**Kick-off: bench-top collaborative robot arm**

Our dealers sell to small assembly and test shops that load screwdrivers, presses and test fixtures by hand. These shops want a six-axis collaborative arm that stands on the bench beside a person. We plan for 500 a year.

**What it must do**
- Carry 3 kg at a reach of 622 mm, from the shoulder axis to the tool flange's axis with the arm stretched out.
- Turn every joint at 180°/s, through at least 270°.
- Repeat a position within ±0.05 mm.
- Hold its pose when power fails, and obey a two-channel safety stop.
- Work at IP54 in rooms up to 40 °C, with no cable outside the arm to snag a sleeve.

**What it must fit**
- Customers' fixture plates: four M6 threads at 90° on a 110 mm circle, with two 6 mm dowels opposite each other on a 112 mm circle, midway between threads. The foot stays within a 150 mm circle, cable plugs aside.
- Standard grippers: tool face to ISO 9409-1-50-4-M6.
- Our control box: 48 V DC at 8 A (14 A for a second), a CAN pair and two stop-relay contacts. Average draw is to be 220 W.

**Handling and service**
One person carries it between benches, so 18 kg at most. A dealer must be able to change a joint with hand tools and a laptop, without sending the arm back.

**Money and means**
Dealers need a list price near €11,000 with the control box, so the arm may cost us €5,500 to build. We are a machining and assembly shop. No single tool may cost more than about €5,000, and two fitters must keep up with the year's output, so work that can be done and tested at a bench is worth more than work on a half-built arm.

---

**What the shoulder has to lift**

The brief's load case is the arm stretched out level. The payload alone asks 3 × 9.81 × 0.622 = 18.3 N m at the shoulder (J2). The links add about 33 N m by a mass estimate, so J2 carries about 51.5 N m. The elbow (J3) sees about 23 N m and the first wrist joint (J4) about 6. J1 stands upright and lifts nothing, but its bearing takes the whole 51.5 N m as tilt.

**Gears without backlash, in two sizes**

One arcminute of play in a planetary gear at J2 would move the tool 622 × 0.00029 = 0.18 mm, over three times the allowed error. I therefore use strain wave gears.

One size for all six joints would be simplest to stock. But a large joint weighs about 1 kg more than a small one, and three of them near 0.55 m add 3 × 9.81 × 0.55 = 16 N m at J2, which it can't spare. So there are two sizes of one module:

- J1 to J3: gear size 20, 120:1, rated 52 N m, peak 113.
- J4 to J6: gear size 14, 100:1, rated 10 N m, peak 36.

At 180°/s, or 30 rpm, the motors turn at 3600 and 3000 rpm. The large one gives 0.8 N m. Less 0.07 of seal drag, at 70% efficiency, that is 0.73 × 120 × 0.7 = 61 N m at the joint. The small one gives (0.25 − 0.05) × 100 × 0.7 = 14 N m. J3 needs 23 of its 52 N m. J4 needs about 6 of 10, and 3 × 9.81 × 0.041 = 1.2 more for the payload with the flange turned outward. J5 sees 3 × 9.81 × 0.1 = 2.9 N m from a load at the flange face, plus a little for the hand. J6 sees only the tool's own offset.

J2 is tight: 51.5 against a rated 52. A size 25 gear, 85 mm across, won't pass the housing's 73.5 mm throat. It would bring a third module and a larger shoulder, so I keep size 20 for now; J2's margin stays open.

**Folding the arm beside itself**

The upper arm runs 115 mm beside J1. If forearm and wrist went on outward they would lie 230 mm further out, and their 8.5 kg with payload would add 8.5 × 9.81 × 0.23 = 19 N m of side tilt. A quarter-bend elbow instead brings the forearm back over J1, with the wrist 102 mm beside it. The tubes then keep 115 − 45.5 − 39 = 30.5 mm between them. The lengths are 280 and 240 mm between pitch axes and 102 mm on to the flange's axis: 622 mm.

**A joint that is finished on the bench**

Each module holds gear, motor, brake, encoders and drive board. It is built and tested alone, then pushed into its housing from the output end. A crossed roller bearing, 45 × 70 × 10 in the large size, carries the next link. A tilt of 51.5 N m across its 57 mm roller circle is a couple of about 0.9 kN.

The seam between links is only 0.8 mm wide, so no key reaches axial screws there. Countersunk M3 screws go in radially instead, 24 at a large joint and 12 at a small one, under a silicone band. Unevenly spaced pins let a link fit one way only.

Each joint has an encoder on the motor and one on the output. The output disc is read at two opposite points, whose mean cancels its side shift under load.

**Holding without power**

A spring-applied magnet brake needs a ring magnet round the shaft in every joint. A 12 mm solenoid that drops a pin between the arms of a steel star costs less. The star slips between bronze rings at 0.9 N m, which is 108 N m at a large joint: twice the load. Driven backward at 70% efficiency, the gear may bear 108 / 0.7 = 154 N m, over its peak but within its 191 for emergency stops. The price is a small drop. With four arms the motor may turn almost 90° before the pin catches, so a large joint moves up to 0.75° and a small one 0.9°. Over J2, J3 and J4 a stretched arm so sags up to 622 × 0.0131 + 342 × 0.0131 + 102 × 0.0157 = 14 mm, or about 16 mm with the flange turned outward or sideways.

**Cables through the middle**

Wires run through each joint in a steel tube with a bore of 11 mm, or 6 mm in the wrist. They are gripped at both ends with the joint at mid-range and take up the turn as twist: 175° over about 100 mm in the wrist. Plug pairs lie at the seams of J2 to J5 and in the upper arm.

Either stop line opens its own switch in the base and takes 48 V off the whole arm, so a gripper must hold without power. The switches' heat goes through a soft pad into the steel floor plate.

One large joint at rated torque and full speed needs 52 × 3.14 / 0.7 / 48 = 4.9 A before motor losses. The controller must therefore share out the 8 A.

**Shapes for 500 arms a year**

- **Tee housings and elbow:** A356 sand castings, milled at the fits. A housing milled from solid would start as a block of about 2.7 kg, and a die-casting tool breaks the €5,000 limit. J2 and J3 share one housing, J5 and J6 another. Walls are 4 mm, and 3.2 mm from the elbow on.
- **Arm tubes:** drawn 6061, bored at the ends. The upper one is Ø88 with 3 mm walls at the joints. The 113 N m peak bends it at about 10 MPa, even through its ring of screw holes, and at some 30 on their edges, against about 95 in fatigue.
- **Base, caps and module rings:** turned, which is our own trade. The base comes from heavy tube. Above its foot it is a column of Ø88 with 4 mm walls, which the 113 N m peak bends at about 5 MPa.
- **Flat brake parts and retainers:** laser-cut, with no tooling.
- **Drive board:** one Ø62 board for all six joints. It passes the small housing's 63.5 mm throat, and 3,000 a year helps its price.

Gears, motors, bearings, seals, encoder discs, solenoids and connectors are bought.

**Building it and opening it again**

The fitters build and test six modules and screw them into their housings. They then join base, shoulder, upper arm, elbow and forearm, wrists and tool end, closing a plug pair at each seam from J2 to J5 and in the upper arm. The wires of J1 and J6 plug straight into the base and tool boards. The tool flange, floor plate and caps close last. For service, a dealer rolls the band aside, takes out the radial screws, unplugs the wires on both sides of the joint and unscrews the module from its housing. At J1 he also takes off the floor plate and frees the wires from their tape inside the base, and at J6 he takes off the tool flange. The joint's zero must then be calibrated again.

**Check against the brief**

- 3 kg: to be checked again with the friction brakes' weight. With the pins, J2 carries 51.5 N m standing still at 622 mm, against 52 rated. With the hand turned so that the flange points outward, the payload's lever grows to 520 + √(102² + 100²) = 663 mm. That adds about 1 N m and passes the rating, and a gripper's length adds more. The motor's 61 N m and the gear's average limit of 64 N m cover that at rest, but speeding up, the gripper's length and the new brakes come on top. J2's torque over a work cycle, and the gear's life, must be worked out before release; if they don't fit, J2 needs the size 25 gear and a larger shoulder.
- 622 mm reach: met.
- 180°/s: met by gearing for each joint, but a stretched arm can use it only where people are kept out. Beside a person, the limit of 0.25 m/s leaves its J2 0.25 / 0.663 = 0.38 rad/s, or about 22°/s. Not all joints can do it at rated torque together.
- Beside a person: not yet safe. With J1 to J4 turning together and the flange pointing outward, the stretched arm's end can strike at 3.14 × √((0.663 + 0.383 + 0.143)² + 0.663²) = 4.3 m/s, and the 30.5 mm between the tubes, the 7 mm under the lowered elbow, or the 102 − 58 − 39 = 5 mm between J6's cap and the forearm, can trap a hand or finger. The controller therefore holds every point of the arm to 0.25 m/s, and stops it when a joint's torque strays from the expected load. A move of 600 mm then takes at least 2.4 s. The dealer may lift this limit only where people are kept out. Measured contacts must still prove that speed and force stay within ISO/TS 15066, and may slow the work further. No single fault in the controller or an encoder may lift the limits on speed and torque: that too is to be tested.
- Travel of 270°: met, with 270° at J2, 300° at J3 and 350° elsewhere. These are software limits, without hard stops. With the shoulder at 140 mm, the table would leave J2 only about 220°. The shoulder therefore stands at 250 mm, just clear of the 45 + 280 × sin 45° = 243 mm at which the elbow would touch the table with J2 135° from upright. The forearm must then point level or upward, and not back at the base: the elbow is only 280 × sin 45° = 198 mm from J1's axis, and the forearm is 240 mm long.
- ±0.05 mm: to be tested.
- Holding on power loss: missed. The brakes hold the arm, but only after a sag of up to about 16 mm. Every joint needs a spring-applied friction brake in place of the pin; its room and price, and its weight on J2, have to be worked out.
- Two-channel stop: provided, to be tested.
- IP54 and 40 °C: to be tested. O-rings seal the caps and floor, and oiled felt wipes the running gaps. The base board's thermal pad must go back after service.
- No outside cables: met from foot to tool collar; a gripper's lead must be kept short and tied down. Twist life is to be tested.
- Fixture plate and ISO tool face: met. The foot with its sockets lies within 135 mm.
- 48 V, 8 A: all joints at rated torque and full speed would ask 3 × 4.9 + 3 × 0.93 = 17.5 A, so this hangs on the controller's current sharing, still to be tested. The 220 W average is an estimate, to be tested.
- 18 kg: 15.3 kg as drawn, which leaves 2.7 kg, or 0.45 kg a joint, for the friction brakes. Their weight decides it.
- Joint change by a dealer: possible with hand tools and a laptop, to be tried. In the wrist, a loose fit leaves little friction at the seam, so the screws' cones carry the torque there.
- €5,500: not costed. Two module sizes, one drive board and shared castings serve it; the friction brakes will cost more than the pins.
- Tooling limit and two fitters: not costed. Sand patterns, laser cutting and bench-built modules serve them. Quotes and timed builds must settle these and the €5,500 before release.

**Before this arm may stand beside anyone**

The friction brakes aren't yet in the model that follows, the controller's limits on speed and torque aren't yet tested, and the contacts aren't yet measured. All three hold up its release, as do J2's torque and gear life, the quotes and the timed builds.

design.py (build123d, millimetres) builds the pieces and their assembly, and ends with product, the parts list, where each made piece names the folder of its shop programs. Its other words: bodies: what moves as one, the first standing still; joins: how the copies of a body hold; joints: a tree, each at 0 in the pose drawn; holds_by: the pair that keeps a setting, or hand, or load; stops: copies that meet at the end of a range; couples: gears, screws, belts and cables; order: each copy with the way it comes from, and how far; show: about six seconds of the product at work; stands: false if it is held, hung or bolted down; mounted: what a wall, door or bench holds; carries: the load of its use; yearly: how many are made in a year; spec: the ratings, loads, sizes and flows of such a product; drives: what moves each axis; tools: tool points with their payload; unit: two parts of one bought reducer or screw; harnesses: wires and cables with their ends, holds and runs, cut to length; tolerances: datums, sizes and fits that matter, by piece. Part 1 of 3:

FILE: design.py
"""Six-axis collaborative arm: 3 kg payload, 622 mm reach."""
import math
from collections import defaultdict, namedtuple

from build123d import *


# ---------------------------------------------------------------- axes
SHOULDER_HEIGHT = 250  # keeps the elbow off the table with J2 135 degrees from upright
UPPER_ARM = 280
FOREARM = 240
TOOL_REACH = 100  # from J5 to the flange's face
POSE = {"J1": 8, "J2": -90, "J3": 49, "J4": -98, "J5": 88, "J6": 0}
LIMITS = {"J1": (-175, 175), "J2": (-225, 45), "J3": (-150, 150), "J4": (-265, 85), "J5": (-175, 175), "J6": (-175, 175)}
SPEED = 180

# ---------------------------------------------------------------- fits, a side
SLIP = 0.02
CLAMP_GAP = 0.25
BOND = 0.04
PILOT = 0.05
BEARING_FIT = 0.005
CENTRING = 0.015  # the gear housing's pilot in the bearing cup, both finish-turned to H7/g6
LINK_FIT = 0.01  # an output flange in its link, H7/h7: so close that the radial screws draw the link's wall tight on it
TUBE_PRESS = 0.02  # the cable tube's seat, ground oversize, in the output flange's H7 bore
PLATE_ROOM = 0.4  # the cable tube passes the clamp plate wherever its screws have left it
STRETCH, BAND_STRETCH = 0.88, 0.25  # the grey band holds by its stretch; the seam bands lie between two shoulders
FELT_SQUEEZE, FELT_GRIP = 0.3, 0.5  # on its running face, and on the two rims that stand still
BUSH_SQUEEZE = 0.15
CORD, CORD_GROOVE = 1.5, 1.2  # the floor's O-ring, squeezed by a fifth
CAP_CORD, CAP_GROOVE, CAP_GROOVE_WIDTH = 1, 0.75, 1.35  # the caps' O-rings seal on the face, so that a cap lifts off freely
EDGE = 0.3
LEAD_IN = 0.6
PITCH = {2: 0.4, 2.5: 0.45, 3: 0.5, 4: 0.7, 5: 0.8, 6: 1, 8: 1, 12: 1, 20: 0.5, 25: 0.5, 30: 1, 45: 1}
CLEARANCE = {2.5: 2.9, 3: 3.4, 4: 4.5, 5: 5.5, 6: 6.6}
SUNK_HEAD = 6.72  # ISO 10642 M3
COUNTERSINK = 7.3
MOUTH_6 = 6 + 2 * EDGE  # the broken edge of a 6 mm hole or an M6 thread
DOWEL, DOWEL_LENGTH, DOWEL_PLAY = 3, 8, 0.1  # the play lets any output flange's pins enter any link
BOSS_PIN_HOLE = 3.1  # in the flexspline: a pin and its hole may lie 0.05 apart
REAM_STOCK, REAM_RUN = 0.2, 0.6  # a reamed hole is drilled smaller and deeper by these

# ---------------------------------------------------------------- what all six joints share
# A joint's z runs from its output seam to its cap, and its x along the housing's branch.
SEAM_GAP = 0.8
BLEND = 4
CAP_HEIGHT, CAP_ROUND = 7, 3
CAP_FLOOR, CAP_SPIGOT, CAP_PLAY = 1.5, 2, 0.1
CAP_RING = 8  # the housing's screw ring
SOCKET_DEPTH, SOCKET_FLOOR, LINK_SCREW_Z = 9, 7, -4.3  # takes an output flange
BAND_THICKNESS, BAND_WIDTH = 1, 8.8
SPIGOT_LENGTH = 20
DISH_Z = -5
BEARING_Z, BEARING_WIDTH = 3, 10
BEARING_END = BEARING_Z + BEARING_WIDTH
NUT_HEIGHT, NUT_NOTCH, NOTCH_FLOOR, CLAMP_THICKNESS, GAP_SEAL_THICKNESS = 3, 3, 1.6, 1.5, 3
FELT_SEAT_Z = GAP_SEAL_THICKNESS - FELT_SQUEEZE
CUP_NOSE_Z, CUP_STEP_Z, CUP_END = 0.5, FELT_SEAT_Z + 3, 16
FLEX_Z = BEARING_END + NUT_HEIGHT
BOSS_PILOT_Z = FLEX_Z + 2.5
RELIEF_Z, MODULE_SEAT_Z, THROAT_END = 19.5, 20.5, 30
THIN_WIDTH, TUBE_SEAL_WIDTH, PRELOAD_HEIGHT = 4, 3, 1  # 67-series bearings, G-series seals and the wave washer
REAR_SEAT, REAR_BORE, REAR_SHOULDER, REAR_LIP = 10, 13.5, 11.3, 12.3  # radii of bearing 6704 and of what bears on its rings
GLAND_DEPTH, GLAND_WIDTH = 0.75, 1.5  # of the gear's O-rings, in cords
SPLINE_SCREW_SUNK = 3.2
ADAPTER_THICKNESS, MOTOR_WALL, MOTOR_FLANGE, COVER_PILOT, COVER_LIP, COVER_THICKNESS = 5.5, 1.5, 5, 1.5, 1.2, 5
MOTOR_SCREW_ANGLES, COVER_SCREW_ANGLES = (33.75, 146.25, 213.75, 326.25), (75, 195, 315)
RETAINER_RADIUS, RETAINER_CIRCLE, RETAINER_ANGLE, RETAINER_EAR, RETAINER_THICKNESS = 15.5, 18.5, 25, 6, 1
RETAINER_Z = COVER_LIP + THIN_WIDTH
LEAD_ANGLE, LEAD_WINDOW, CABLE_NOTCH, GRIP_BORE, GRIP_LENGTH = 120, 6, 12, 3.1, 3
HUB_BORE, HUB_THREAD, BRAKE_ROOM, BRAKE_RADIUS = 21, 25, 10, 16
HUB_LENGTH = BRAKE_ROOM + COVER_LIP
SPRING_HEIGHT, BRAKE_WASHER, FRICTION_RING, STAR_THICKNESS, HUB_FLANGE = 1.5, 1, 0.6, 1.5, 1.3
BRAKE_NUT_Z, BRAKE_NUT_HEIGHT, BRAKE_NUT_RADIUS = 1, 2, 18  # it stands clear of the rotor, with room to be backed off
BRAKE_NOTCH_AT, BRAKE_NOTCHES, SETTING_HOLE_AT, SETTING_HOLE = 17.7, 4, 17.4, 2.2
SPRING_Z = BRAKE_NUT_Z + BRAKE_NUT_HEIGHT
WASHER_Z = SPRING_Z + SPRING_HEIGHT
HUB_THREAD_END = WASHER_Z - 0.4
STAR_Z = WASHER_Z + BRAKE_WASHER + FRICTION_RING
STAR_END = STAR_Z + STAR_THICKNESS
HUB_FLANGE_Z = STAR_END + FRICTION_RING
BRAKE_BORE = HUB_THREAD + 0.3
KEYWAY, KEYWAY_AT, KEYS = 3, 13, 3
STAR_TIP, STAR_ARM, STAR_ARMS = 23.5, 4, 4
SOLENOID_AT, SOLENOID_ANGLE, SOLENOID_DIAMETER, SOLENOID_HEIGHT = 21.8, 235, 12, 20
SOLENOID_THREAD, SOLENOID_PITCH, PLUNGER_RADIUS, PLUNGER_Z, PLUNGER_END = 5, 0.5, 2.5, 3, 13
PIN_GAP, PIN_RADIUS, KNOB_DIAMETER = 1, 1.5, 5
PIN_STROKE = PIN_GAP + STAR_THICKNESS
KNOB_Z = SOLENOID_HEIGHT + PIN_STROKE + 0.5
PILLAR_AT, PILLAR_ANGLES, PILLAR_HEIGHT, TALL_PILLAR, POST_HEIGHT = 27.5, (60, 180, 300), 6, 7, 11
BOARD_RADIUS, BOARD_HOLE, BOARD_THICKNESS, BOARD_SCREW_HOLE = 31, 14, 1.6, 2.7  # the hole passes a bus plug
READER_RADIUS, READER_HOLE, READER_THICKNESS, READER_ANGLE = 23.5, 15.5, 1, 90
NOTCH_RADIUS, NOTCHES = 7, ((25.5, 0), (25.5, LEAD_ANGLE), (28.5, READER_ANGLE))  # in the drive board's rim
PEG_HOLE, BUS_PEGS, MOTOR_PEG, INLET_PEG, TOOL_PEG = 3, ((0.5, 14.5), (3, -14.5)), (-15.5, 4.3), (15, -11.5), (-3, -11)  # for the Micro-Fit sockets
DISC_RADIUS, DISC_BORE, DISC_THICKNESS, DISC_TRACKS, DISC_GAP = 14.5, 8, 1, 11.25, 1.4  # nonius discs, read between their two tracks
ENCODER_COLLAR, ENCODER_COLLAR_HEIGHT, SET_SCREW_Z, SET_SCREW_LENGTH = 10, 4.4, 2.6, 3
TUBE_FLAT, TUBE_FLAT_LENGTH = 0.4, 3  # under the set screw
DISC_SEAT = COVER_THICKNESS + PILLAR_HEIGHT - DISC_GAP - DISC_THICKNESS - RETAINER_Z  # above the rear bearing
BUS = ("+48V", "GND", "RUN_A", "CANH", "CANL", "RUN_B")
TOOL_BUS = ("+48V", "GND", "CANH", "CANL")
CONTROL_LINES = ("CANH", "CANL", "RELAY_A", "RELAY_B")
ENCODER_LINES = ("+5V", "GND", "SCK", "MISO", "MOSI", "CS_MOTOR", "CS_JOINT_A", "CS_JOINT_B")
TOOL_LINES = ("+24V", "GND", "DO0", "DO1", "DI0", "DI1")


class JointSize:
    """The sizes of one joint module and its housing."""

    def __init__(self, **sizes):
        vars(self).update(sizes)
        self.end = self.length - CAP_HEIGHT
        self.branch = self.radius - 1
        self.rebate = self.branch - BAND_THICKNESS
        self.spigot = self.branch - self.tube_wall
        self.spigot_bore = self.spigot - self.wall - 1
        self.skirt = self.radius - 2.5
        self.bolt_circle = self.nose = self.radius - 5.5
        self.throat = self.radius - 8.25
        self.o_ring = 2 * self.throat + 0.5
        self.socket = self.radius - 9
        self.dowel_at = self.socket - 3.5
        self.passage = self.socket - 7
        self.relief = self.rollers + 2
        self.nut = self.rollers - 2.5
        self.cup_room = self.teeth + 1
        self.barrel = self.spline + 1.5
        self.spline_z = FLEX_Z + self.cup_length
        self.motor_z = self.spline_z + self.spline_width
        self.spline_pilot = self.spline_width / 2 - 0.5
        self.adapter_end = self.motor_z + ADAPTER_THICKNESS
        self.shaft_z = self.motor_z - 1.8
        self.seal_z = self.motor_z + 0.7
        self.gland, self.gland_width = GLAND_DEPTH * self.cord, GLAND_WIDTH * self.cord
        self.bearing_ring = self.relief + 0.5
        self.nose_ring = self.motor_nose - 0.9
        self.nose_ring_z = self.seal_z + 2.3
        self.preload_z = self.seal_z + THIN_WIDTH + 1
        self.front_z = self.preload_z + PRELOAD_HEIGHT
        self.collar_z = self.front_z + THIN_WIDTH
        self.stack_z = self.motor_z + 12.5
        self.rotor_z = self.stack_z - 0.5
        self.winding_floor = self.stack_z - self.overhang - 1
        self.front_boss = self.front_bore + 1.5
        self.web = self.front_bore - 1.5
        self.hub_z = self.stack_z + self.stack + 0.5
        self.lead_z = self.hub_z + 1.7
        self.cover_z = self.hub_z + BRAKE_ROOM
        self.rear_z = self.cover_z + COVER_LIP
        self.retainer_z = self.cover_z + RETAINER_Z
        self.shaft_end = self.retainer_z + DISC_SEAT - 0.2
        self.motor_end = self.cover_z + COVER_PILOT
        self.deck = self.cover_z + COVER_THICKNESS
        self.motor_wall = self.stator + MOTOR_WALL
        self.motor_circle = self.stator + 3.25
        self.motor_flange = self.stator + 6.25
        self.post_at = self.stator - 2.5
        self.reader_z = self.deck + PILLAR_HEIGHT
        self.disc_z = self.reader_z + READER_THICKNESS + DISC_GAP
        self.tube_end = self.disc_z + ENCODER_COLLAR_HEIGHT - 0.2
        self.board_z = self.reader_z + READER_THICKNESS + TALL_PILLAR
        self.tube_seat = self.tube - 0.5
        self.tube_bore = self.tube - 1.5
        self.tube_seal = self.tube + 2
        self.boss_bore = self.tube + 1


# Round sizes are radii.
ARM = JointSize(
    name="20", radius=45, length=118, branch_z=60, branch_x=55, wall=4, tube_wall=3, module_holes=16, link_screws=24, link_pins=(90, 150, 210, 270, 330, 15),
    journal=22.5, rollers=28.5, seat=35, cord=1, spline_ring=27, motor_nose=26.4, grease="16 g of SK-1A",
    teeth=25.4, spline=35, spline_width=7.5, spline_circle=31, spline_screws=16, spline_screw_length=16,
    cup_length=21.3, boss=16, boss_thickness=4.3, boss_circle=12, boss_screws=8, boss_thread=5, boss_screw_length=14, pin_circle=13.5,
    stator=30, stator_bore=21.5, stack=16, overhang=4.5, rotor_bore=16.5, motor_screw_length=40, motor_screw_sunk=COVER_THICKNESS - COVER_PILOT,
    front_seat=15, front_bore=18.5, cam_circle=11.75, tube=7, ratio=120, rated=52, peak=113, amps=6.5)
WRIST = JointSize(
    name="14", radius=40, length=110, branch_z=52, branch_x=50, wall=3.2, tube_wall=2, module_holes=8, link_screws=12, link_pins=(90, 210, 300),
    journal=15, rollers=21, seat=27.5, cord=0.8, spline_ring=19, motor_nose=17.9, grease="5.5 g of SK-2",
    teeth=17.8, spline=25, spline_width=6, spline_circle=22, spline_screws=8, spline_screw_length=14,
    cup_length=18.5, boss=11.5, boss_thickness=3, boss_circle=8.5, boss_screws=6, boss_thread=4, boss_screw_length=12, pin_circle=9.25,
    stator=25, stator_bore=17.5, stack=8, overhang=4, rotor_bore=13, motor_screw_length=35, motor_screw_sunk=0,
    front_seat=12.5, front_bore=16, cam_circle=9.25, tube=4.5, ratio=100, rated=10, peak=36, amps=2.5)

# ---------------------------------------------------------------- base
BASE_HEIGHT = SHOULDER_HEIGHT - ARM.branch_z
FOOT_RADIUS, FOOT_HEIGHT, FLARE_TOP = 64, 10, 66
BASE_ROOM, FLOOR_O_RING = 40, 82
BOLT_CIRCLE, BOLT_ANGLES = 55, (45, 135, 225, 315)
POCKET_AT, POCKET_DIAMETER, POCKET_FLOOR = 61, 24, 19
SEAT_SIZE = (10, 19, 5)
PORT_Z, PORT_FACE, BUS_ANGLE = 10.5, 60.5, 24
FLOOR_RADIUS, FLOOR_THICKNESS, FLOOR_RECESS, FLOOR_CIRCLE = 50, 3, 3.3, 45
INLET_BOARD, INLET_AT, INLET_PILLARS = (44, 54), -8, (36, 46)
HEAT_PAD, HEAT_PAD_AT = (14, 18, 7), (-14, 2)  # under the inlet board, squeezed to the pillars' height
EARTH_AT = (22, -24)

# ---------------------------------------------------------------- links
UPPER_TUBE = UPPER_ARM - 2 * ARM.branch_x
GREY_BAND_WIDTH, GREY_BAND_THICKNESS, GREY_BAND_LAP = 22, 1.5, 3
ELBOW_BEND = ARM.branch_x - SOCKET_DEPTH
ELBOW_SEAM = 58
FORE_TUBE = FOREARM - ELBOW_SEAM - WRIST.branch_x
PIN_ANGLE, PIN_LENGTH = 105, 6

# ---------------------------------------------------------------- tool end
TOOL_FACE = WRIST.branch_z - TOOL_REACH
COLLAR_RADIUS, COLLAR_END, COLLAR_PILOT = 38, -34, 35
LIGHT_Z, LIGHT_WIDTH, LIGHT_SQUEEZE = -32, 4, 0.8
LIGHT_PIPE, LIGHT_PIPE_LENGTH, LAMP_ANGLES = 3, 11, (45, 135, 225, 300)
FITTING_Z, FITTING_FACE, FITTING_LENGTH, TOOL_SOCKET_ANGLE, BUTTON_ANGLE = -19, 35, 7, 180, 90
ISO_RIM, ISO_RIM_HEIGHT, ISO_RECESS, ISO_CIRCLE = 31.5, 6, 15.75, 25  # radii of ISO 9409-1-50-4-M6
FLANGE_CIRCLE, FLANGE_COUNTERBORE = 27, 6
TOOL_BOARD_RADIUS, TOOL_PILLAR_AT, TOOL_PILLAR_ANGLES = 23.5, 19.5, (70, 200, 280)


# ================================================================ features
# way: 1 or -1 drills along z from the face at z; 0 drills toward the axis from radius r.
Holes = namedtuple("Holes", "name r angles z way d depth thread thread_depth bore bore_depth sink ream", defaults=(0, 0, 0, 0, 0, False))


def spaced(count, first=0):
    return [first + 360 * k / count for k in range(count)]


def polar(r, angle, z=0):
    return Vector(r * math.cos(math.radians(angle)), r * math.sin(math.radians(angle)), z)


def tapped(name, r, angles, z, way, thread, depth, pitch=None, **more):
    pitch = pitch or PITCH[thread]
    return Holes(name, r, angles, z, way, thread - pitch, depth + 3 * pitch, thread, depth, **more)


def mouths(holes, sunk=0):
    """Where each hole begins, with z pointing out of it."""
    out = {1: Rot(180, 0, 0), -1: Rot(0, 0, 0), 0: Rot(0, 90, 0)}[holes.way]
    return [Rot(0, 0, angle) * Pos(holes.r, 0, holes.z) * out * Pos(0, 0, -sunk) for angle in holes.angles]


UP, DOWN = (Align.CENTER, Align.CENTER, Align.MIN), (Align.CENTER, Align.CENTER, Align.MAX)


def drill(*patterns, at=Location()):
    for holes in patterns:
        above = 0 if holes.way else 0.1
        with Locations([at * mouth for mouth in mouths(holes, -above)]):
            for diameter, depth in ((holes.d, holes.depth), (holes.thread, holes.thread_depth), (holes.bore, holes.bore_depth), (holes.ream * round(holes.d - REAM_STOCK, 1), holes.depth + REAM_RUN)):
                if diameter:
                    Cylinder(diameter / 2, depth + above, align=DOWN, mode=Mode.SUBTRACT)
            if holes.sink:
                Cone(0, holes.sink / 2 + above, holes.sink / 2 + above, align=DOWN, mode=Mode.SUBTRACT)


def corners(profile):
    """A closed profile of (r, z), (r, z, chamfer) or (r, z, -round) as (r, z, radius of the arc that ends there)."""
    points = []
    for before, here, after in zip(profile[-1:] + profile[:-1], profile, profile[1:] + profile[:1]):
        if len(here) == 2:
            points.append((*here, 0))
            continue
        for other, arc in ((before, 0), (after, max(-here[2], 0))):
            share = abs(here[2]) / math.dist(other[:2], here[:2])
            points.append((here[0] + (other[0] - here[0]) * share, here[1] + (other[1] - here[1]) * share, arc))
    return points


def half_section(profile):
    points = corners(profile)
    with BuildSketch(Plane.XZ) as sketch:
        with BuildLine():
            for a, b in zip(points, points[1:] + points[:1]):
                RadiusArc(a[:2], b[:2], -b[2]) if b[2] else Line(a[:2], b[:2])
        make_face()
    return sketch.sketch


def annulus(inner, outer, low, high, edge=0):
    return [(r, z, edge) if edge else (r, z) for r, z in ((inner, low), (outer, low), (outer, high), (inner, high))]


# ================================================================ faces between links
def socket_profile(j):
    """The room for an output flange, below z = 0."""
    return [(0, -SOCKET_DEPTH), (j.socket, -SOCKET_DEPTH), (j.socket, -EDGE), (j.socket + EDGE, 0), (0, 0)]


def socket_holes(j):
    """The screws, tightened to 2 N m, clamp the flange's rim and hold it by their cones. The hardened pins clock the link, one way only, and back the screws up in a crash."""
    return (Holes("link screws", j.rebate, spaced(j.link_screws, 180 / j.link_screws), LINK_SCREW_Z, 0, CLEARANCE[3], 9, sink=COUNTERSINK),
            Holes("link pins", j.dowel_at, j.link_pins, -SOCKET_DEPTH, -1, DOWEL + DOWEL_PLAY, DOWEL_LENGTH / 2, ream=True))


def index_dimples(j):
    """On a wrist housing a dimple beside the seam shows where the socket's first pin lies."""
    return (Holes("index dimple", j.branch, j.link_pins[:1], -SOCKET_DEPTH - 2, 0, 1.5, 1, sink=3),) * (j is WRIST)


def cut_socket(j, at):
    axis = Axis.Z.located(at)
    revolve(at * half_section(socket_profile(j)), axis, mode=Mode.SUBTRACT)
    revolve(at * half_section(annulus(j.rebate, j.radius + BLEND, -SOCKET_DEPTH, 1)), axis, mode=Mode.SUBTRACT)
    drill(*socket_holes(j), *index_dimples(j), at=at)


def spigot_profile(j):
    return [(0, 0), (j.spigot - BOND, 0), (j.spigot - BOND, SPIGOT_LENGTH, 1), (0, SPIGOT_LENGTH)]


def spigot_holes(j):
    pin = Holes("cross pin", j.spigot, [PIN_ANGLE], SPIGOT_LENGTH / 2, 0, DOWEL, 7, ream=True)
    return (pin, tapped("tube screws", j.spigot, spaced(12), SPIGOT_LENGTH / 2, 0, 3, 6.5)) if j is ARM else (pin,)


def branch_face(j):
    """The end of a housing's branch, with z pointing out of it."""
    return Pos(j.branch_x, 0, j.branch_z) * Rot(0, 90, 0)


ELBOW_FACE = Pos(ELBOW_SEAM, 0, -ARM.branch_x) * Rot(0, 90, 0)


# ================================================================ skin
def housing_body(j, stock=0):
    with BuildPart() as body:
        with Locations((0, 0, SEAM_GAP - stock)):
            Cylinder(j.radius, j.end - SEAM_GAP + 2 * stock, align=UP, rotation=(0, 0, 180))
        with Locations(branch_face(j) * Pos(0, 0, stock)):
            Cylinder(j.branch, j.branch_x + stock, align=DOWN)
        fillet(body.edges().filter_by(GeomType.BSPLINE), BLEND)
    return body.part


def housing_room(j, spigot, stock=0, reach=1):
    """The hollow of a housing, which runs on by reach past its three mouths"""
    inner, throat, skirt = j.radius - j.wall, j.throat - stock, j.skirt - stock
    slope, ring = inner - j.throat, j.end - CAP_RING
    bore, mouth = (j.spigot_bore, SPIGOT_LENGTH + reach) if spigot else (j.passage, -SOCKET_DEPTH + stock + 1)
    step = -SOCKET_DEPTH - SOCKET_FLOOR
    face, axis = branch_face(j), Axis.Z.located(branch_face(j))
    with BuildPart() as room:
        revolve(face * half_section([(0, -j.branch_x), (j.branch - j.wall, -j.branch_x), (j.branch - j.wall, step, 1 - j.wall), (bore, step), (bore, mouth), (0, mouth)]), axis)
        with Locations((0, 0, THROAT_END + 1)):  # the two screw rings run on across the branch
            Box(2 * j.radius + 8, 2 * j.radius, j.radius, align=DOWN, mode=Mode.SUBTRACT)
        with Locations((0, 0, j.branch_z + j.branch - j.wall - 2)):
            Box(2 * j.radius + 8, 2 * j.radius, j.radius, align=UP, mode=Mode.SUBTRACT)
        revolve(half_section([(0, -reach), (skirt, -reach), (skirt, MODULE_SEAT_Z - stock), (throat, MODULE_SEAT_Z - stock), (throat, THROAT_END - stock), (inner, THROAT_END + slope),
                              (inner, ring - slope), (throat, ring + stock), (throat, j.end + reach), (0, j.end + reach)]), Axis.Z)
    return room.part


def module_angles(j, long):
    """Every fourth screw is short and holds the module together; the others go on into the housing."""
    return [angle for k, angle in enumerate(spaced(j.module_holes, 180 / j.module_holes)) if (k % 4 != 1) == long]


def housing_holes(j):
    return (tapped("module screws", j.bolt_circle, module_angles(j, True), MODULE_SEAT_Z, 1, 3, 7),
            Holes("module dowel", j.bolt_circle, [180], MODULE_SEAT_Z, 1, DOWEL, DOWEL_LENGTH / 2, ream=True),
            tapped("cap screws", j.radius - 4.5, spaced(4, 45), j.end, -1, 3, 7.5))


def make_housing(j, spigot):
    """A blended tee. Its branch ends in a spigot for a tube, or in a socket for the neighbouring joint's output."""
    with BuildPart() as housing:
        add(housing_body(j))
        if spigot:
            revolve(branch_face(j) * half_section(spigot_profile(j)), Axis.Z.located(branch_face(j)))
        add(housing_room(j, spigot), mode=Mode.SUBTRACT)
        with Locations((0, 0, SEAM_GAP)):
            Cone(j.skirt + LEAD_IN, j.skirt - LEAD_IN, 2 * LEAD_IN, align=UP, mode=Mode.SUBTRACT)
        with Locations((0, 0, j.end)):
            Cylinder(j.throat + CAP_GROOVE_WIDTH, CAP_GROOVE, align=DOWN, mode=Mode.SUBTRACT)
        if spigot:
            drill(*spigot_holes(j), at=branch_face(j))
        else:
            cut_socket(j, branch_face(j))
        drill(*housing_holes(j))
    return housing.part


def cap_profile(j):
    inner, spigot = j.throat - 1.5, j.throat - CAP_PLAY
    return [(0, CAP_HEIGHT - CAP_FLOOR), (inner, CAP_HEIGHT - CAP_FLOOR), (inner, -CAP_SPIGOT, EDGE), (spigot, -CAP_SPIGOT, LEAD_IN), (spigot, 0), (j.radius, 0), (j.radius, CAP_HEIGHT, -CAP_ROUND), (0, CAP_HEIGHT)]


def cap_holes(j):
    screws = housing_holes(j)[2]
    return (Holes("cap screws", screws.r, screws.angles, CAP_HEIGHT, -1, CLEARANCE[3], CAP_HEIGHT + 0.5, bore=6, bore_depth=3.5),)


def make_cap(j):
    with BuildPart() as cap:
        revolve(half_section(cap_profile(j)), Axis.Z)
        drill(*cap_holes(j))
    return cap.part


def elbow_bend(wall):
    """A quarter bend that narrows from the arm's size to the wrist's."""
    with BuildPart() as bend:
        for angle in range(0, 91, 10):
            turn = math.radians(angle)
            centre = (ELBOW_BEND * (1 - math.cos(turn)), 0, -SOCKET_DEPTH - ELBOW_BEND * math.sin(turn))
            with BuildSketch(Plane(centre, x_dir=(0, 1, 0), z_dir=(math.sin(turn), 0, -math.cos(turn)))):
                Circle(ARM.branch - (ARM.branch - WRIST.branch) * math.sin(turn) ** 2 - wall)
        loft()
    return bend.part


def elbow_body(stock=0):
    with BuildPart() as body:
        add(elbow_bend(0))
        ends = body.faces().filter_by(GeomType.PLANE).sort_by(Axis.X)
        extrude(ends[0], SOCKET_DEPTH + stock)
        extrude(ends[-1], ELBOW_SEAM - ELBOW_BEND + stock)
    return body.part


def elbow_room(reach=1):
    """The hollow of the elbow"""
    with BuildPart() as room:
        add(elbow_bend(WRIST.wall))
        split(bisect_by=Plane.XY.offset(-SOCKET_DEPTH - SOCKET_FLOOR), keep=Keep.BOTTOM)
        extrude(room.faces().filter_by(GeomType.PLANE).sort_by(Axis.X)[-1], ELBOW_SEAM - ELBOW_BEND - 5)
        Cylinder(ARM.passage, SOCKET_DEPTH + SOCKET_FLOOR + 2, align=DOWN)
        with Locations(ELBOW_FACE * Pos(0, 0, -6)):
            Cylinder(WRIST.spigot_bore, SPIGOT_LENGTH + 6 + reach, align=UP)
    return room.part


def make_elbow():
    with BuildPart() as elbow:
        add(elbow_body())
        revolve(ELBOW_FACE * half_section(spigot_profile(WRIST)), Axis.Z.located(ELBOW_FACE))
        add(elbow_room(), mode=Mode.SUBTRACT)
        cut_socket(ARM, Location())
        drill(*spigot_holes(WRIST), at=ELBOW_FACE)
    return elbow.part


def tube_profile(j, length):
    """Drawn tube, bored at both ends for the spigots."""
    drawn, seat = j.spigot - 0.5, SPIGOT_LENGTH + 1
    return [(j.spigot, 0, LEAD_IN), (j.branch, 0, EDGE), (j.branch, length, EDGE), (j.spigot, length, LEAD_IN), (j.spigot, length - seat), (drawn, length - seat), (drawn, seat), (j.spigot, seat)]


def tube_holes(j, length):
    """Pins, painted over, clock the tube on its spigots; the upper arm's screws lie under the grey band"""
    far = length - SPIGOT_LENGTH / 2
    pins = [Holes("cross pin", j.branch, [angle], z, 0, DOWEL, 5, ream=True) for angle, z in ((PIN_ANGLE, SPIGOT_LENGTH / 2), (-PIN_ANGLE if j is ARM else 180 - PIN_ANGLE, far))]
    return pins + [Holes("tube screws", j.branch, spaced(12), far, 0, CLEARANCE[3], 5, sink=COUNTERSINK)] * (j is ARM)


def make_tube(j, length):
    with BuildPart() as tube:
        revolve(half_section(tube_profile(j, length)), Axis.Z)
        drill(*tube_holes(j, length))
    return tube.part


def make_grey_band():
    inner, outer = ARM.branch - STRETCH, ARM.branch + GREY_BAND_THICKNESS
    with BuildPart() as band:
        revolve(half_section([(inner, 0), (outer, 0, -1), (outer, GREY_BAND_WIDTH, -1), (inner, GREY_BAND_WIDTH)]), Axis.Z)
    return band.part


def make_seam_band(j):
    with BuildPart() as band:
        Cylinder(j.branch, BAND_WIDTH, align=UP)
        Hole(j.rebate - BAND_STRETCH)
    return band.part


# ================================================================ base
def base_profile():
    floor, groove = BASE_HEIGHT - SOCKET_DEPTH, FLOOR_O_RING / 2 + CORD
    return [(BASE_ROOM, FLOOR_RECESS + CORD_GROOVE, EDGE), (groove, FLOOR_RECESS + CORD_GROOVE), (groove, FLOOR_RECESS),
            (FLOOR_RADIUS, FLOOR_RECESS), (FLOOR_RADIUS, 0, EDGE), (FOOT_RADIUS, 0, LEAD_IN), (FOOT_RADIUS, FOOT_HEIGHT), (ARM.branch, FLARE_TOP), (ARM.branch, floor),
            (ARM.rebate, floor), (ARM.rebate, BASE_HEIGHT, EDGE), (ARM.socket, BASE_HEIGHT, LEAD_IN), (ARM.socket, floor), (ARM.passage, floor, EDGE), (ARM.passage, floor - SOCKET_FLOOR),
            (BASE_ROOM - 3, floor - SOCKET_FLOOR), (BASE_ROOM, floor - SOCKET_FLOOR - 8)]


def base_holes():
    return (Holes("table bolts", BOLT_CIRCLE, BOLT_ANGLES, 0, 1, CLEARANCE[6], POCKET_FLOOR + 0.5, sink=CLEARANCE[6] + 2 * EDGE),
            Holes("table dowels", BOLT_CIRCLE + 1, (90, 270), 0, 1, 6, 8, sink=MOUTH_6, ream=True),
            tapped("floor screws", FLOOR_CIRCLE, spaced(4, 65), FLOOR_RECESS, 1, 3, 8.5))


def base_ports():
    wall = FOOT_RADIUS - BASE_ROOM + 2
    return (tapped("power inlet", FOOT_RADIUS, [0], PORT_Z, 0, 12, 14, bore=17, bore_depth=FOOT_RADIUS - PORT_FACE)._replace(depth=wall),
            tapped("bus socket", FOOT_RADIUS, [BUS_ANGLE], PORT_Z, 0, 8, 13, bore=13, bore_depth=FOOT_RADIUS - PORT_FACE - 1.5)._replace(depth=wall))


def make_base():
    with BuildPart() as base:
        revolve(half_section(base_profile()), Axis.Z)
        with Locations([polar(POCKET_AT, angle, POCKET_FLOOR) for angle in BOLT_ANGLES]):
            Cylinder(POCKET_DIAMETER / 2, BASE_HEIGHT, align=UP, mode=Mode.SUBTRACT)
        drill(*base_holes(), *base_ports())
        drill(*socket_holes(ARM), at=Pos(0, 0, BASE_HEIGHT))
    return base.part


def make_bolt_seat(drilled=True):
    with BuildPart() as seat:
        with BuildSketch():
            SlotOverall(SEAT_SIZE[1], SEAT_SIZE[0], rotation=90)
            with Locations((POCKET_AT - BOLT_CIRCLE, 0)):
                Circle(POCKET_DIAMETER / 2 - 0.3, mode=Mode.INTERSECT)
        extrude(amount=SEAT_SIZE[2])
        if drilled:
            Hole(CLEARANCE[6] / 2)
    return seat.part


def spot(name, x, y, thread):
    return tapped(name, math.hypot(x, y), [math.degrees(math.atan2(y, x))], FLOOR_THICKNESS, -1, thread, FLOOR_THICKNESS + 1.5)


def floor_holes():
    screws = base_holes()[2]
    return (Holes("floor screws", screws.r, screws.angles, 0, 1, CLEARANCE[3], FLOOR_THICKNESS + 1, sink=COUNTERSINK), spot("earth screw", *EARTH_AT, 3),
            *[spot("board pillar", INLET_AT + x * INLET_PILLARS[0] / 2, y * INLET_PILLARS[1] / 2, 2.5) for x in (-1, 1) for y in (-1, 1)])


def make_floor_plate(drilled=True):
    with BuildPart() as plate:
        Cylinder(FLOOR_RADIUS - 0.3, FLOOR_THICKNESS, align=UP)
        if drilled:
            drill(*floor_holes())
    return plate.part


# ================================================================ gear side of a joint
def output_flange_profile(j):
    """One chucking gives the bearing's journal, the thread of its nut, and the face and pilot of the flexspline."""
    dish, neck, rim, pilot = j.socket - 9.5, j.rollers - 2, j.socket - LINK_FIT, j.boss_bore - BEARING_FIT
    return [(j.tube_seat, DISH_Z), (dish, DISH_Z), (dish, -SOCKET_DEPTH, LEAD_IN), (rim, -SOCKET_DEPTH, LEAD_IN), (rim, 0, EDGE), (neck, 0), (neck, BEARING_Z),
            (j.journal, BEARING_Z), (j.journal, FLEX_Z, EDGE), (pilot, FLEX_Z), (pilot, BOSS_PILOT_Z, EDGE), (j.tube_seat, BOSS_PILOT_Z, EDGE)]


def boss_pins(j):
    """Hardened pins between the screws carry the torque from the flexspline into the output flange.
    The pilot alone centres it: the boss is ordered with holes that leave the pins room, and medium-strength retaining compound fills that, so that all pins bear at once."""
    return Holes("flexspline pins", j.pin_circle, spaced(j.boss_screws // 2, 180 / j.boss_screws), FLEX_Z, -1, DOWEL, DOWEL_LENGTH - j.boss_thickness + 0.2, ream=True)


def output_flange_holes(j):
    screws, pins = socket_holes(j)
    return (tapped("flexspline screws", j.boss_circle, spaced(j.boss_screws), FLEX_Z, -1, j.boss_thread, 9.5),
            pins._replace(way=1, d=DOWEL, depth=pins.depth + 0.5), tapped("link screws", j.socket, screws.angles, screws.z, 0, 3, 6.5), boss_pins(j))


def make_output_flange(j):
    with BuildPart() as flange:
        revolve(half_section(output_flange_profile(j)), Axis.Z)
        drill(*output_flange_holes(j))
    return flange.part


def bearing_cup_profile(j):
    """It stops short of the gear housing, so that its screws clamp the bearing's outer ring."""
    rim, ledge, end = j.skirt - 0.15, j.bolt_circle + 2, CUP_END - CLAMP_GAP
    return [(j.relief, CUP_NOSE_Z, EDGE), (j.nose, CUP_NOSE_Z, EDGE), (j.nose, FELT_SEAT_Z), (ledge, FELT_SEAT_Z), (ledge, CUP_STEP_Z), (rim, CUP_STEP_Z, EDGE), (rim, end, EDGE),
            (j.seat, end, EDGE), (j.seat, BEARING_Z), (j.relief, BEARING_Z)]


def bearing_cup_holes(j):
    return [Holes(name, j.bolt_circle, module_angles(j, long), CUP_NOSE_Z, 1, CLEARANCE[3], CUP_END, bore=6, bore_depth=CUP_STEP_Z - CUP_NOSE_Z)
            for name, long in (("module screws", True), ("keeper screws", False))]


def make_bearing_cup(j):
    with BuildPart() as cup:
        revolve(half_section(bearing_cup_profile(j)), Axis.Z)
        drill(*bearing_cup_holes(j))
    return cup.part


def gland(j, bore, ring, face, way):
    """The recess for an O-ring at the mouth of a bore, from the face inward; the pressure within pushes the ring against its wall."""
    return [(ring + j.cord, face), (ring + j.cord, face + way * j.gland), (bore, face + way * j.gland)]


def gear_housing_profile(j):
    """The wall of the grease chamber, with an O-ring against the main bearing and one against the circular spline; no screw hole opens into it."""
    pilot, rim, end = j.seat - CENTRING, j.skirt - SLIP, j.spline_z + j.spline_pilot
    return [*reversed(gland(j, j.relief, j.bearing_ring, BEARING_END, 1)), (pilot, BEARING_END, EDGE), (pilot, CUP_END), (rim, CUP_END, EDGE), (rim, MODULE_SEAT_Z, EDGE),
            (j.barrel, MODULE_SEAT_Z), (j.barrel, end, EDGE), (j.spline, end, EDGE), (j.spline, j.spline_z), *gland(j, j.cup_room, j.spline_ring, j.spline_z, -1),
            (j.cup_room, RELIEF_Z, EDGE), (j.relief, RELIEF_Z)]


def gear_housing_holes(j):
    through = MODULE_SEAT_Z - CUP_END + 0.5
    return (tapped("spline screws", j.spline_circle, spaced(j.spline_screws), j.spline_z, -1, 3, 7.5),
            Holes("module screws", j.bolt_circle, module_angles(j, True), CUP_END, 1, CLEARANCE[3], through),
            tapped("keeper screws", j.bolt_circle, module_angles(j, False), CUP_END, 1, 3, through + 1),
            housing_holes(j)[1]._replace(z=CUP_END, depth=through))


def make_gear_housing(j):
    with BuildPart() as housing:
        revolve(half_section(gear_housing_profile(j)), Axis.Z)
        drill(*gear_housing_holes(j))
    return housing.part


def boss_holes(j):
    with PolarLocations(j.boss_circle, j.boss_screws):
        Hole(CLEARANCE[j.boss_thread] / 2)


def bearing_nut_profile(j, core=0):
    """core: how much smaller the bore is before it is threaded."""
    bore = j.journal - core / 2
    return [(bore, 0), (j.nut, 0, EDGE), (j.nut, NUT_HEIGHT), (bore, NUT_HEIGHT)]


def bearing_nut_notches(j):
    return [polar(j.nut, angle, NOTCH_FLOOR) for angle in spaced(6)]


def make_bearing_nut(j):
    """Clamps the main bearing's inner ring, whatever its width."""
    with BuildPart() as nut:
        revolve(half_section(bearing_nut_profile(j)), Axis.Z)
        with Locations(bearing_nut_notches(j)):
            Cylinder(NUT_NOTCH / 2, NUT_HEIGHT, align=UP, mode=Mode.SUBTRACT)
    return nut.part


def make_clamp_plate(j):
    """Spreads the screws' force over the flexspline's boss."""
    with BuildPart() as plate:
        Cylinder(j.boss + 1, CLAMP_THICKNESS, align=UP)
        Hole(j.tube + PLATE_ROOM)
        boss_holes(j)
    return plate.part


def cable_tube_profile(j, stock=0):
    """stock: what is left outside for grinding."""
    seat, track = j.tube_seat + TUBE_PRESS + stock, j.tube + stock
    return [(j.tube_bore, DISH_Z), (seat, DISH_Z, EDGE + stock), (seat, BOSS_PILOT_Z), (track, BOSS_PILOT_Z), (track, j.tube_end, LEAD_IN + stock), (j.tube_bore, j.tube_end)]


def make_cable_tube(j):
    with BuildPart() as tube:
        revolve(half_section(cable_tube_profile(j)), Axis.Z)
        with Locations((0, TUBE_FLAT - j.tube, j.tube_end)):
            Box(2 * j.tube, 2 * TUBE_FLAT, TUBE_FLAT_LENGTH, align=(Align.CENTER, Align.MAX, Align.MAX), mode=Mode.SUBTRACT)
    return tube.part


def make_gap_seal(j):
    """Soft oiled felt, which wipes the rim of the link that the joint turns."""
    with BuildPart() as seal:
        Cylinder(j.skirt + FELT_GRIP, GAP_SEAL_THICKNESS, align=UP)
        Hole(j.nose - FELT_GRIP)
    return seal.part


# ================================================================ motor side of a joint
def motor_adapter_profile(j):
    """Holds the circular spline on the gear housing. The motor comes last, and its wave generator passes the bore into the meshed splines."""
    lip = j.motor_z - j.spline_pilot
    flange = [(j.barrel, j.motor_z), (j.motor_flange, j.motor_z, EDGE)] * (j.motor_flange > j.barrel)
    return [(j.spline, lip, EDGE), (j.barrel, lip, EDGE), *flange, (max(j.barrel, j.motor_flange), j.adapter_end, EDGE), (j.motor_nose + EDGE, j.adapter_end), (j.motor_nose, j.adapter_end - 1),
            *reversed(gland(j, j.motor_nose, j.spline_ring, j.motor_z, 1)), (j.spline, j.motor_z)]


def motor_adapter_holes(j):
    return (Holes("spline screws", j.spline_circle, spaced(j.spline_screws), j.adapter_end, -1, CLEARANCE[3], ADAPTER_THICKNESS + 0.5, bore=6, bore_depth=SPLINE_SCREW_SUNK),
            tapped("motor screws", j.motor_circle, MOTOR_SCREW_ANGLES, j.adapter_end, -1, 3, ADAPTER_THICKNESS + 1))


def make_motor_adapter(j):
    with BuildPart() as adapter:
        revolve(half_section(motor_adapter_profile(j)), Axis.Z)
        drill(*motor_adapter_holes(j))
    return adapter.part


def nose_groove(j):
    """Radius and both flanks of the groove for the O-ring that seals the motor in its adapter."""
    return j.motor_nose - j.gland, j.nose_ring_z - j.gland_width / 2, j.nose_ring_z + j.gland_width / 2


def motor_housing_profile(j):
    nose, flange, seal_end = j.motor_nose - BEARING_FIT, j.motor_end - MOTOR_FLANGE, j.seal_z + THIN_WIDTH
    seal, seat = j.front_bore - BEARING_FIT, j.front_bore + BEARING_FIT  # the front bearing slides on its wave washer
    return [(seal, j.seal_z, EDGE), (nose, j.seal_z, LEAD_IN), (nose, j.adapter_end), (j.motor_wall, j.adapter_end, EDGE), (j.motor_wall, flange), (j.motor_flange, flange, EDGE),
            (j.motor_flange, j.motor_end, EDGE), (j.stator, j.motor_end, EDGE), (j.stator, j.stack_z), (j.stator - 1, j.stack_z), (j.stator - 1, j.collar_z),
            (seat, j.collar_z, EDGE), (seat, j.preload_z), (j.web, j.preload_z), (j.web, seal_end), (seal, seal_end)]


def motor_housing_holes(j):
    return (Holes("motor screws", j.motor_circle, MOTOR_SCREW_ANGLES, j.motor_end, -1, CLEARANCE[3], MOTOR_FLANGE + 0.5),
            tapped("cover screws", j.motor_circle, COVER_SCREW_ANGLES, j.motor_end, -1, 2.5, MOTOR_FLANGE + 1),
            Holes("lead window", j.motor_wall, [LEAD_ANGLE], j.lead_z, 0, LEAD_WINDOW, 3))


def cable_notches(j):
    """Middles of the notches in which the arm's wires and the motor's leads pass the flange."""
    return [polar(j.motor_wall + 0.1 + CABLE_NOTCH / 2, angle) for angle in (0, LEAD_ANGLE)]


def make_motor_housing(j):
    floor, *flanks = nose_groove(j)
    with BuildPart() as housing:
        revolve(half_section(motor_housing_profile(j)), Axis.Z)
        revolve(half_section(annulus(floor, j.motor_nose, *flanks)), Axis.Z, mode=Mode.SUBTRACT)
        revolve(half_section(annulus(j.front_boss, j.stator - 1, j.winding_floor, j.collar_z)), Axis.Z, mode=Mode.SUBTRACT)
        with Locations([notch + (0, 0, j.motor_end) for notch in cable_notches(j)]):
            Cylinder(CABLE_NOTCH / 2, MOTOR_FLANGE, align=DOWN, mode=Mode.SUBTRACT)
        drill(*motor_housing_holes(j))
    return housing.part


def motor_cover_profile(j):
    seat = REAR_BORE + BEARING_FIT
    return [(REAR_LIP, 0), (j.stator - SLIP, 0, EDGE), (j.stator - SLIP, COVER_PILOT), (j.motor_flange, COVER_PILOT, EDGE), (j.motor_flange, COVER_THICKNESS, EDGE),
            (seat, COVER_THICKNESS, EDGE), (seat, COVER_LIP), (REAR_LIP, COVER_LIP)]


def motor_cover_holes(j):
    through = COVER_THICKNESS - COVER_PILOT + 0.5
    return (Holes("cover screws", j.motor_circle, COVER_SCREW_ANGLES, COVER_THICKNESS, -1, CLEARANCE[2.5], through),
            Holes("motor screws", j.motor_circle, MOTOR_SCREW_ANGLES, COVER_THICKNESS, -1, CLEARANCE[3], through, bore=8 * bool(j.motor_screw_sunk), bore_depth=j.motor_screw_sunk),
            tapped("retainer screws", RETAINER_CIRCLE, spaced(4, RETAINER_ANGLE), COVER_THICKNESS, -1, 2.5, COVER_THICKNESS + 1),
            tapped("board pillars", PILLAR_AT, PILLAR_ANGLES, COVER_THICKNESS, -1, 2.5, COVER_THICKNESS + 1),
            tapped("tie post", j.post_at, [0], COVER_THICKNESS, -1, 2.5, COVER_THICKNESS + 1),
            tapped("solenoid", SOLENOID_AT, [SOLENOID_ANGLE], COVER_THICKNESS, -1, SOLENOID_THREAD, COVER_THICKNESS + 1.5, SOLENOID_PITCH),
            Holes("brake setting hole", SETTING_HOLE_AT, [SOLENOID_ANGLE], COVER_THICKNESS, -1, SETTING_HOLE, COVER_THICKNESS + 0.5))


def make_motor_cover(j):
    with BuildPart() as cover:
        revolve(half_section(motor_cover_profile(j)), Axis.Z)
        with Locations(cable_notches(j)):
            Hole(CABLE_NOTCH / 2)
        drill(*motor_cover_holes(j))
    return cover.part


def make_bearing_retainer():
    """Clamps the rear bearing, which stands proud of the cover and takes the wave generator's thrust both ways."""
    angles = motor_cover_holes(ARM)[2].angles
    with BuildPart() as plate:
        with BuildSketch() as outline:
            Circle(RETAINER_RADIUS)
            with Locations([Rot(0, 0, angle) * Pos(RETAINER_CIRCLE - 3, 0) for angle in angles]):
                SlotCenterToCenter(6, RETAINER_EAR)
            fillet([v for v in outline.vertices() if abs(math.hypot(v.X, v.Y) - RETAINER_RADIUS) < 0.01], 1)
            Circle(REAR_LIP, mode=Mode.SUBTRACT)
            with Locations([polar(RETAINER_CIRCLE, angle) for angle in angles]):
                Circle(CLEARANCE[2.5] / 2, mode=Mode.SUBTRACT)
        extrude(amount=RETAINER_THICKNESS)
    return plate.part


def motor_shaft_profile(j, stock=0):
    """stock: what is left on the two bearing seats for grinding."""
    rotor, hub, thread_z = j.rotor_bore - SLIP, HUB_BORE / 2 - SLIP, j.retainer_z - 1
    front, rear, seal = j.front_seat + BEARING_FIT + stock, REAR_SEAT + BEARING_FIT + stock, j.tube_seal - BEARING_FIT
    neck = [(DISC_BORE, j.front_z), (j.boss_bore, j.front_z)] * (j.boss_bore < DISC_BORE)
    return [(j.boss_bore, j.shaft_z + TUBE_SEAL_WIDTH), (seal, j.shaft_z + TUBE_SEAL_WIDTH), (seal, j.shaft_z, EDGE),
            (front, j.shaft_z, LEAD_IN + stock), (front, j.collar_z), (j.front_seat + 1, j.collar_z), (j.front_seat + 1, j.collar_z + 0.5),
            (j.rotor_bore + 1, j.collar_z + 0.5), (j.rotor_bore + 1, j.rotor_z), (rotor, j.rotor_z), (rotor, j.hub_z, LEAD_IN), (hub, j.hub_z), (hub, j.cover_z),
            (rear, j.cover_z), (rear, thread_z), (REAR_SEAT, thread_z + EDGE), (REAR_SEAT, j.shaft_end, EDGE), (DISC_BORE, j.shaft_end), *neck]


def motor_shaft_holes(j):
    return (tapped("wave generator screws", j.cam_circle, spaced(4), j.shaft_z, 1, 2.5, 5),)


def make_motor_shaft(j):
    with BuildPart() as shaft:
        revolve(half_section(motor_shaft_profile(j)), Axis.Z)
        drill(*motor_shaft_holes(j))
    return shaft.part


# ================================================================ encoders
# The motor's disc lies under the encoder board and the joint's over it. The joint's has two read heads, opposite each other:
# when the load tilts the cable tube and shifts the disc, they err equally and oppositely, and their mean is true.
def encoder_nut_profile(core=0):
    """Clamps the rear bearing's inner ring and the brake hub on the shaft, and carries the motor's disc."""
    bore, seat, rim, flange, top = REAR_SEAT - core / 2, DISC_RADIUS + SLIP, DISC_RADIUS + 0.8, RETAINER_THICKNESS + 0.6, DISC_SEAT + 0.6
    return [(bore, 0), (REAR_SHOULDER, 0), (REAR_SHOULDER, flange), (rim, flange, EDGE), (rim, top), (seat, top), (seat, DISC_SEAT), (bore, DISC_SEAT)]


def encoder_nut_holes():
    return (Holes("spanner holes", 13, spaced(2), DISC_SEAT, -1, 2, DISC_SEAT - 1),)


def make_encoder_nut():
    with BuildPart() as nut:
        revolve(half_section(encoder_nut_profile()), Axis.Z)
        drill(*encoder_nut_holes())
    return nut.part


def encoder_collar_profile(j):
    """Carries the joint's disc on the cable tube; its gap to the read head is set with a feeler."""
    bore, pilot = j.tube + SLIP, DISC_BORE - SLIP
    return [(bore, 0.1, EDGE), (pilot, 0.1), (pilot, DISC_THICKNESS), (ENCODER_COLLAR, DISC_THICKNESS), (ENCODER_COLLAR, ENCODER_COLLAR_HEIGHT), (bore, ENCODER_COLLAR_HEIGHT)]


def encoder_collar_holes(j):
    return (tapped("set screw", ENCODER_COLLAR, [READER_ANGLE + 180], SET_SCREW_Z, 0, 2, ENCODER_COLLAR - j.tube + 1),)


def make_encoder_collar(j):
    with BuildPart() as collar:
        revolve(half_section(encoder_collar_profile(j)), Axis.Z)
        drill(*encoder_collar_holes(j))
    return collar.part

# ================================================================ pin brake
# The star runs dry between two bronze rings; the spring bears on them through a keyed steel washer.
# A polyamide patch in the nut's thread (DIN 267-28) keeps it as set and lets it be set again
# To set it in the arm, the solenoid comes out, a 2 mm pin through the hole under it holds the nut by a notch, and the motor is jogged.
def brake_hub_profile():
    top, collar = HUB_FLANGE_Z + HUB_FLANGE, REAR_SHOULDER
    return [(HUB_BORE / 2, 0, EDGE), (HUB_THREAD / 2, 0, EDGE), (HUB_THREAD / 2, HUB_FLANGE_Z), (BRAKE_RADIUS, HUB_FLANGE_Z), (BRAKE_RADIUS, top, EDGE), (collar, top), (collar, HUB_LENGTH), (HUB_BORE / 2, HUB_LENGTH)]


def make_brake_hub():
    with BuildPart() as hub:
        revolve(half_section(brake_hub_profile()), Axis.Z)
        with PolarLocations(KEYWAY_AT, KEYS):
            Cylinder(KEYWAY / 2, STAR_Z, align=UP, mode=Mode.SUBTRACT)
    return hub.part


def brake_nut_profile(bore=HUB_THREAD):
    return [(bore / 2, 0), (BRAKE_NUT_RADIUS, 0), (BRAKE_NUT_RADIUS, BRAKE_NUT_HEIGHT, EDGE), (bore / 2, BRAKE_NUT_HEIGHT)]


def brake_nut_holes():
    return (Holes("notches", BRAKE_NOTCH_AT, spaced(BRAKE_NOTCHES, SOLENOID_ANGLE), 0, 1, NUT_NOTCH, BRAKE_NUT_HEIGHT + 0.5),)


def make_brake_nut():
    with BuildPart() as nut:
        revolve(half_section(brake_nut_profile()), Axis.Z)
        drill(*brake_nut_holes())
    return nut.part


def make_brake_star():
    with BuildPart() as star:
        with BuildSketch() as outline:
            Circle(BRAKE_RADIUS)
            with PolarLocations(STAR_TIP - 5, STAR_ARMS, SOLENOID_ANGLE + 180 / STAR_ARMS):
                RectangleRounded(10, STAR_ARM, 1)
            fillet([v for v in outline.vertices() if abs(math.hypot(v.X, v.Y) - BRAKE_RADIUS) < 0.01], 1.5)
            Circle(BRAKE_BORE / 2, mode=Mode.SUBTRACT)
        extrude(amount=STAR_THICKNESS)
    return star.part


def make_friction_ring():
    with BuildPart() as ring:
        Cylinder(BRAKE_RADIUS, FRICTION_RING, align=UP)
        Hole(BRAKE_BORE / 2)
    return ring.part


def make_keyed_washer():
    with BuildPart() as washer:
        Cylinder(BRAKE_RADIUS, BRAKE_WASHER, align=UP)
        Hole(BRAKE_BORE / 2)
        with PolarLocations(KEYWAY_AT, KEYS):
            Cylinder(KEYWAY / 2 - 0.15, BRAKE_WASHER, align=UP)
    return washer.part


# ================================================================ boards
def make_drive_board():
    with BuildPart() as board:
        with BuildSketch():
            Circle(BOARD_RADIUS)
            Circle(BOARD_HOLE / 2, mode=Mode.SUBTRACT)
            with Locations([polar(r + NOTCH_RADIUS, angle) for r, angle in NOTCHES]):
                Circle(NOTCH_RADIUS, mode=Mode.SUBTRACT)
            SlotCenterPoint(polar(BOARD_RADIUS, SOLENOID_ANGLE), polar(SOLENOID_AT, SOLENOID_ANGLE), SOLENOID_DIAMETER + 1, mode=Mode.SUBTRACT)
            with Locations(*BUS_PEGS, MOTOR_PEG):
                Circle(PEG_HOLE / 2, mode=Mode.SUBTRACT)
            with Locations([polar(PILLAR_AT, angle) for angle in PILLAR_ANGLES]):
                Circle(BOARD_SCREW_HOLE / 2, mode=Mode.SUBTRACT)
        extrude(amount=BOARD_THICKNESS)
    return board.part


def make_encoder_board():
    with BuildPart() as board:
        with BuildSketch():
            Circle(READER_RADIUS)
            with Locations([Rot(0, 0, angle) * Pos(PILLAR_AT - 4, 0) for angle in PILLAR_ANGLES]):
                SlotCenterToCenter(8, 2 * (BOARD_RADIUS - PILLAR_AT))
            with Locations(polar(SOLENOID_AT, SOLENOID_ANGLE), polar(WRIST.post_at, 0)):
                Circle(SOLENOID_DIAMETER / 2 + 0.5, mode=Mode.SUBTRACT)
            Circle(READER_HOLE / 2, mode=Mode.SUBTRACT)
            with Locations([polar(PILLAR_AT, angle) for angle in PILLAR_ANGLES]):
                Circle(BOARD_SCREW_HOLE / 2, mode=Mode.SUBTRACT)
        extrude(amount=READER_THICKNESS)
    return board.part


def make_inlet_board():
    with BuildPart() as board:
        with BuildSketch():
            RectangleRounded(*INLET_BOARD, 4)
            with Locations(INLET_PEG):
                Circle(PEG_HOLE / 2, mode=Mode.SUBTRACT)
            with GridLocations(*INLET_PILLARS, 2, 2):
                Circle(BOARD_SCREW_HOLE / 2, mode=Mode.SUBTRACT)
        extrude(amount=BOARD_THICKNESS)
    return board.part


def make_tool_board():
    with BuildPart() as board:
        with BuildSketch():
            Circle(TOOL_BOARD_RADIUS)
            with Locations(TOOL_PEG):
                Circle(PEG_HOLE / 2, mode=Mode.SUBTRACT)
            with Locations([polar(TOOL_PILLAR_AT, angle) for angle in TOOL_PILLAR_ANGLES]):
                Circle(BOARD_SCREW_HOLE / 2, mode=Mode.SUBTRACT)
        extrude(amount=BOARD_THICKNESS)
    return board.part


# ================================================================ tool end
def tool_collar_profile():
    light = LIGHT_Z + LIGHT_WIDTH
    return [(WRIST.passage, COLLAR_END, EDGE), (COLLAR_PILOT - PILOT, COLLAR_END, EDGE), (COLLAR_PILOT - PILOT, light), (COLLAR_RADIUS, light), (COLLAR_RADIUS, -SOCKET_DEPTH - 3),
            (WRIST.branch, -SOCKET_DEPTH - 2), (WRIST.branch, -SOCKET_DEPTH), (WRIST.rebate, -SOCKET_DEPTH), (WRIST.rebate, 0, EDGE), (WRIST.socket, 0, LEAD_IN),
            (WRIST.socket, -SOCKET_DEPTH), (WRIST.passage, -SOCKET_DEPTH, EDGE)]


def tool_collar_holes():
    wall = COLLAR_RADIUS - WRIST.passage + 2.5
    return (tapped("flange screws", FLANGE_CIRCLE, spaced(8, 22.5), COLLAR_END, 1, 3, 7),
            tapped("socket and button", COLLAR_RADIUS, (TOOL_SOCKET_ANGLE, BUTTON_ANGLE), FITTING_Z, 0, 8, wall, bore=13, bore_depth=COLLAR_RADIUS - FITTING_FACE),
            Holes("light pipes", COLLAR_PILOT, LAMP_ANGLES, LIGHT_Z + LIGHT_WIDTH - 1.7, 0, LIGHT_PIPE, wall - 4),
            Holes("flange dowel", FLANGE_CIRCLE + 3, [0], COLLAR_END, 1, DOWEL, DOWEL_LENGTH / 2, ream=True))


def make_tool_collar():
    with BuildPart() as collar:
        revolve(half_section(tool_collar_profile()), Axis.Z)
        drill(*socket_holes(WRIST), *tool_collar_holes())
    return collar.part


def light_ring_profile():
    """Translucent silicone, which also seals the flange to the collar."""
    return annulus(COLLAR_PILOT, COLLAR_RADIUS - EDGE, 0, LIGHT_WIDTH + LIGHT_SQUEEZE)


def make_light_ring():
    with BuildPart() as ring:
        revolve(half_section(light_ring_profile()), Axis.Z)
    return ring.part


def tool_flange_profile():
    step = TOOL_FACE + ISO_RIM_HEIGHT
    return [(0, step), (ISO_RECESS, step), (ISO_RECESS, TOOL_FACE, LEAD_IN), (ISO_RIM - 0.01, TOOL_FACE, LEAD_IN), (ISO_RIM - 0.01, step), (COLLAR_RADIUS, step, 1), (COLLAR_RADIUS, LIGHT_Z),
            (COLLAR_PILOT, LIGHT_Z, EDGE), (COLLAR_PILOT, COLLAR_END), (0, COLLAR_END)]


def tool_flange_holes():
    screws, _, _, pin = tool_collar_holes()
    return (Holes("flange screws", screws.r, screws.angles, TOOL_FACE, 1, CLEARANCE[3], COLLAR_END - TOOL_FACE + 0.5, bore=6, bore_depth=FLANGE_COUNTERBORE, sink=MOUTH_6),
            tapped("board pillars", TOOL_PILLAR_AT, TOOL_PILLAR_ANGLES, COLLAR_END, -1, 2.5, 4),
            tapped("tool screws", ISO_CIRCLE, spaced(4, 45), TOOL_FACE, 1, 6, 8.5, sink=MOUTH_6),  # ISO 9409-1-50-4-M6
            Holes("tool dowel", ISO_CIRCLE, [180], TOOL_FACE, 1, 6, 7, sink=MOUTH_6, ream=True), pin._replace(way=-1, depth=pin.depth + 0.5))


def make_tool_flange():
    with BuildPart() as flange:
        revolve(half_section(tool_flange_profile()), Axis.Z)
        drill(*tool_flange_holes())
    return flange.part
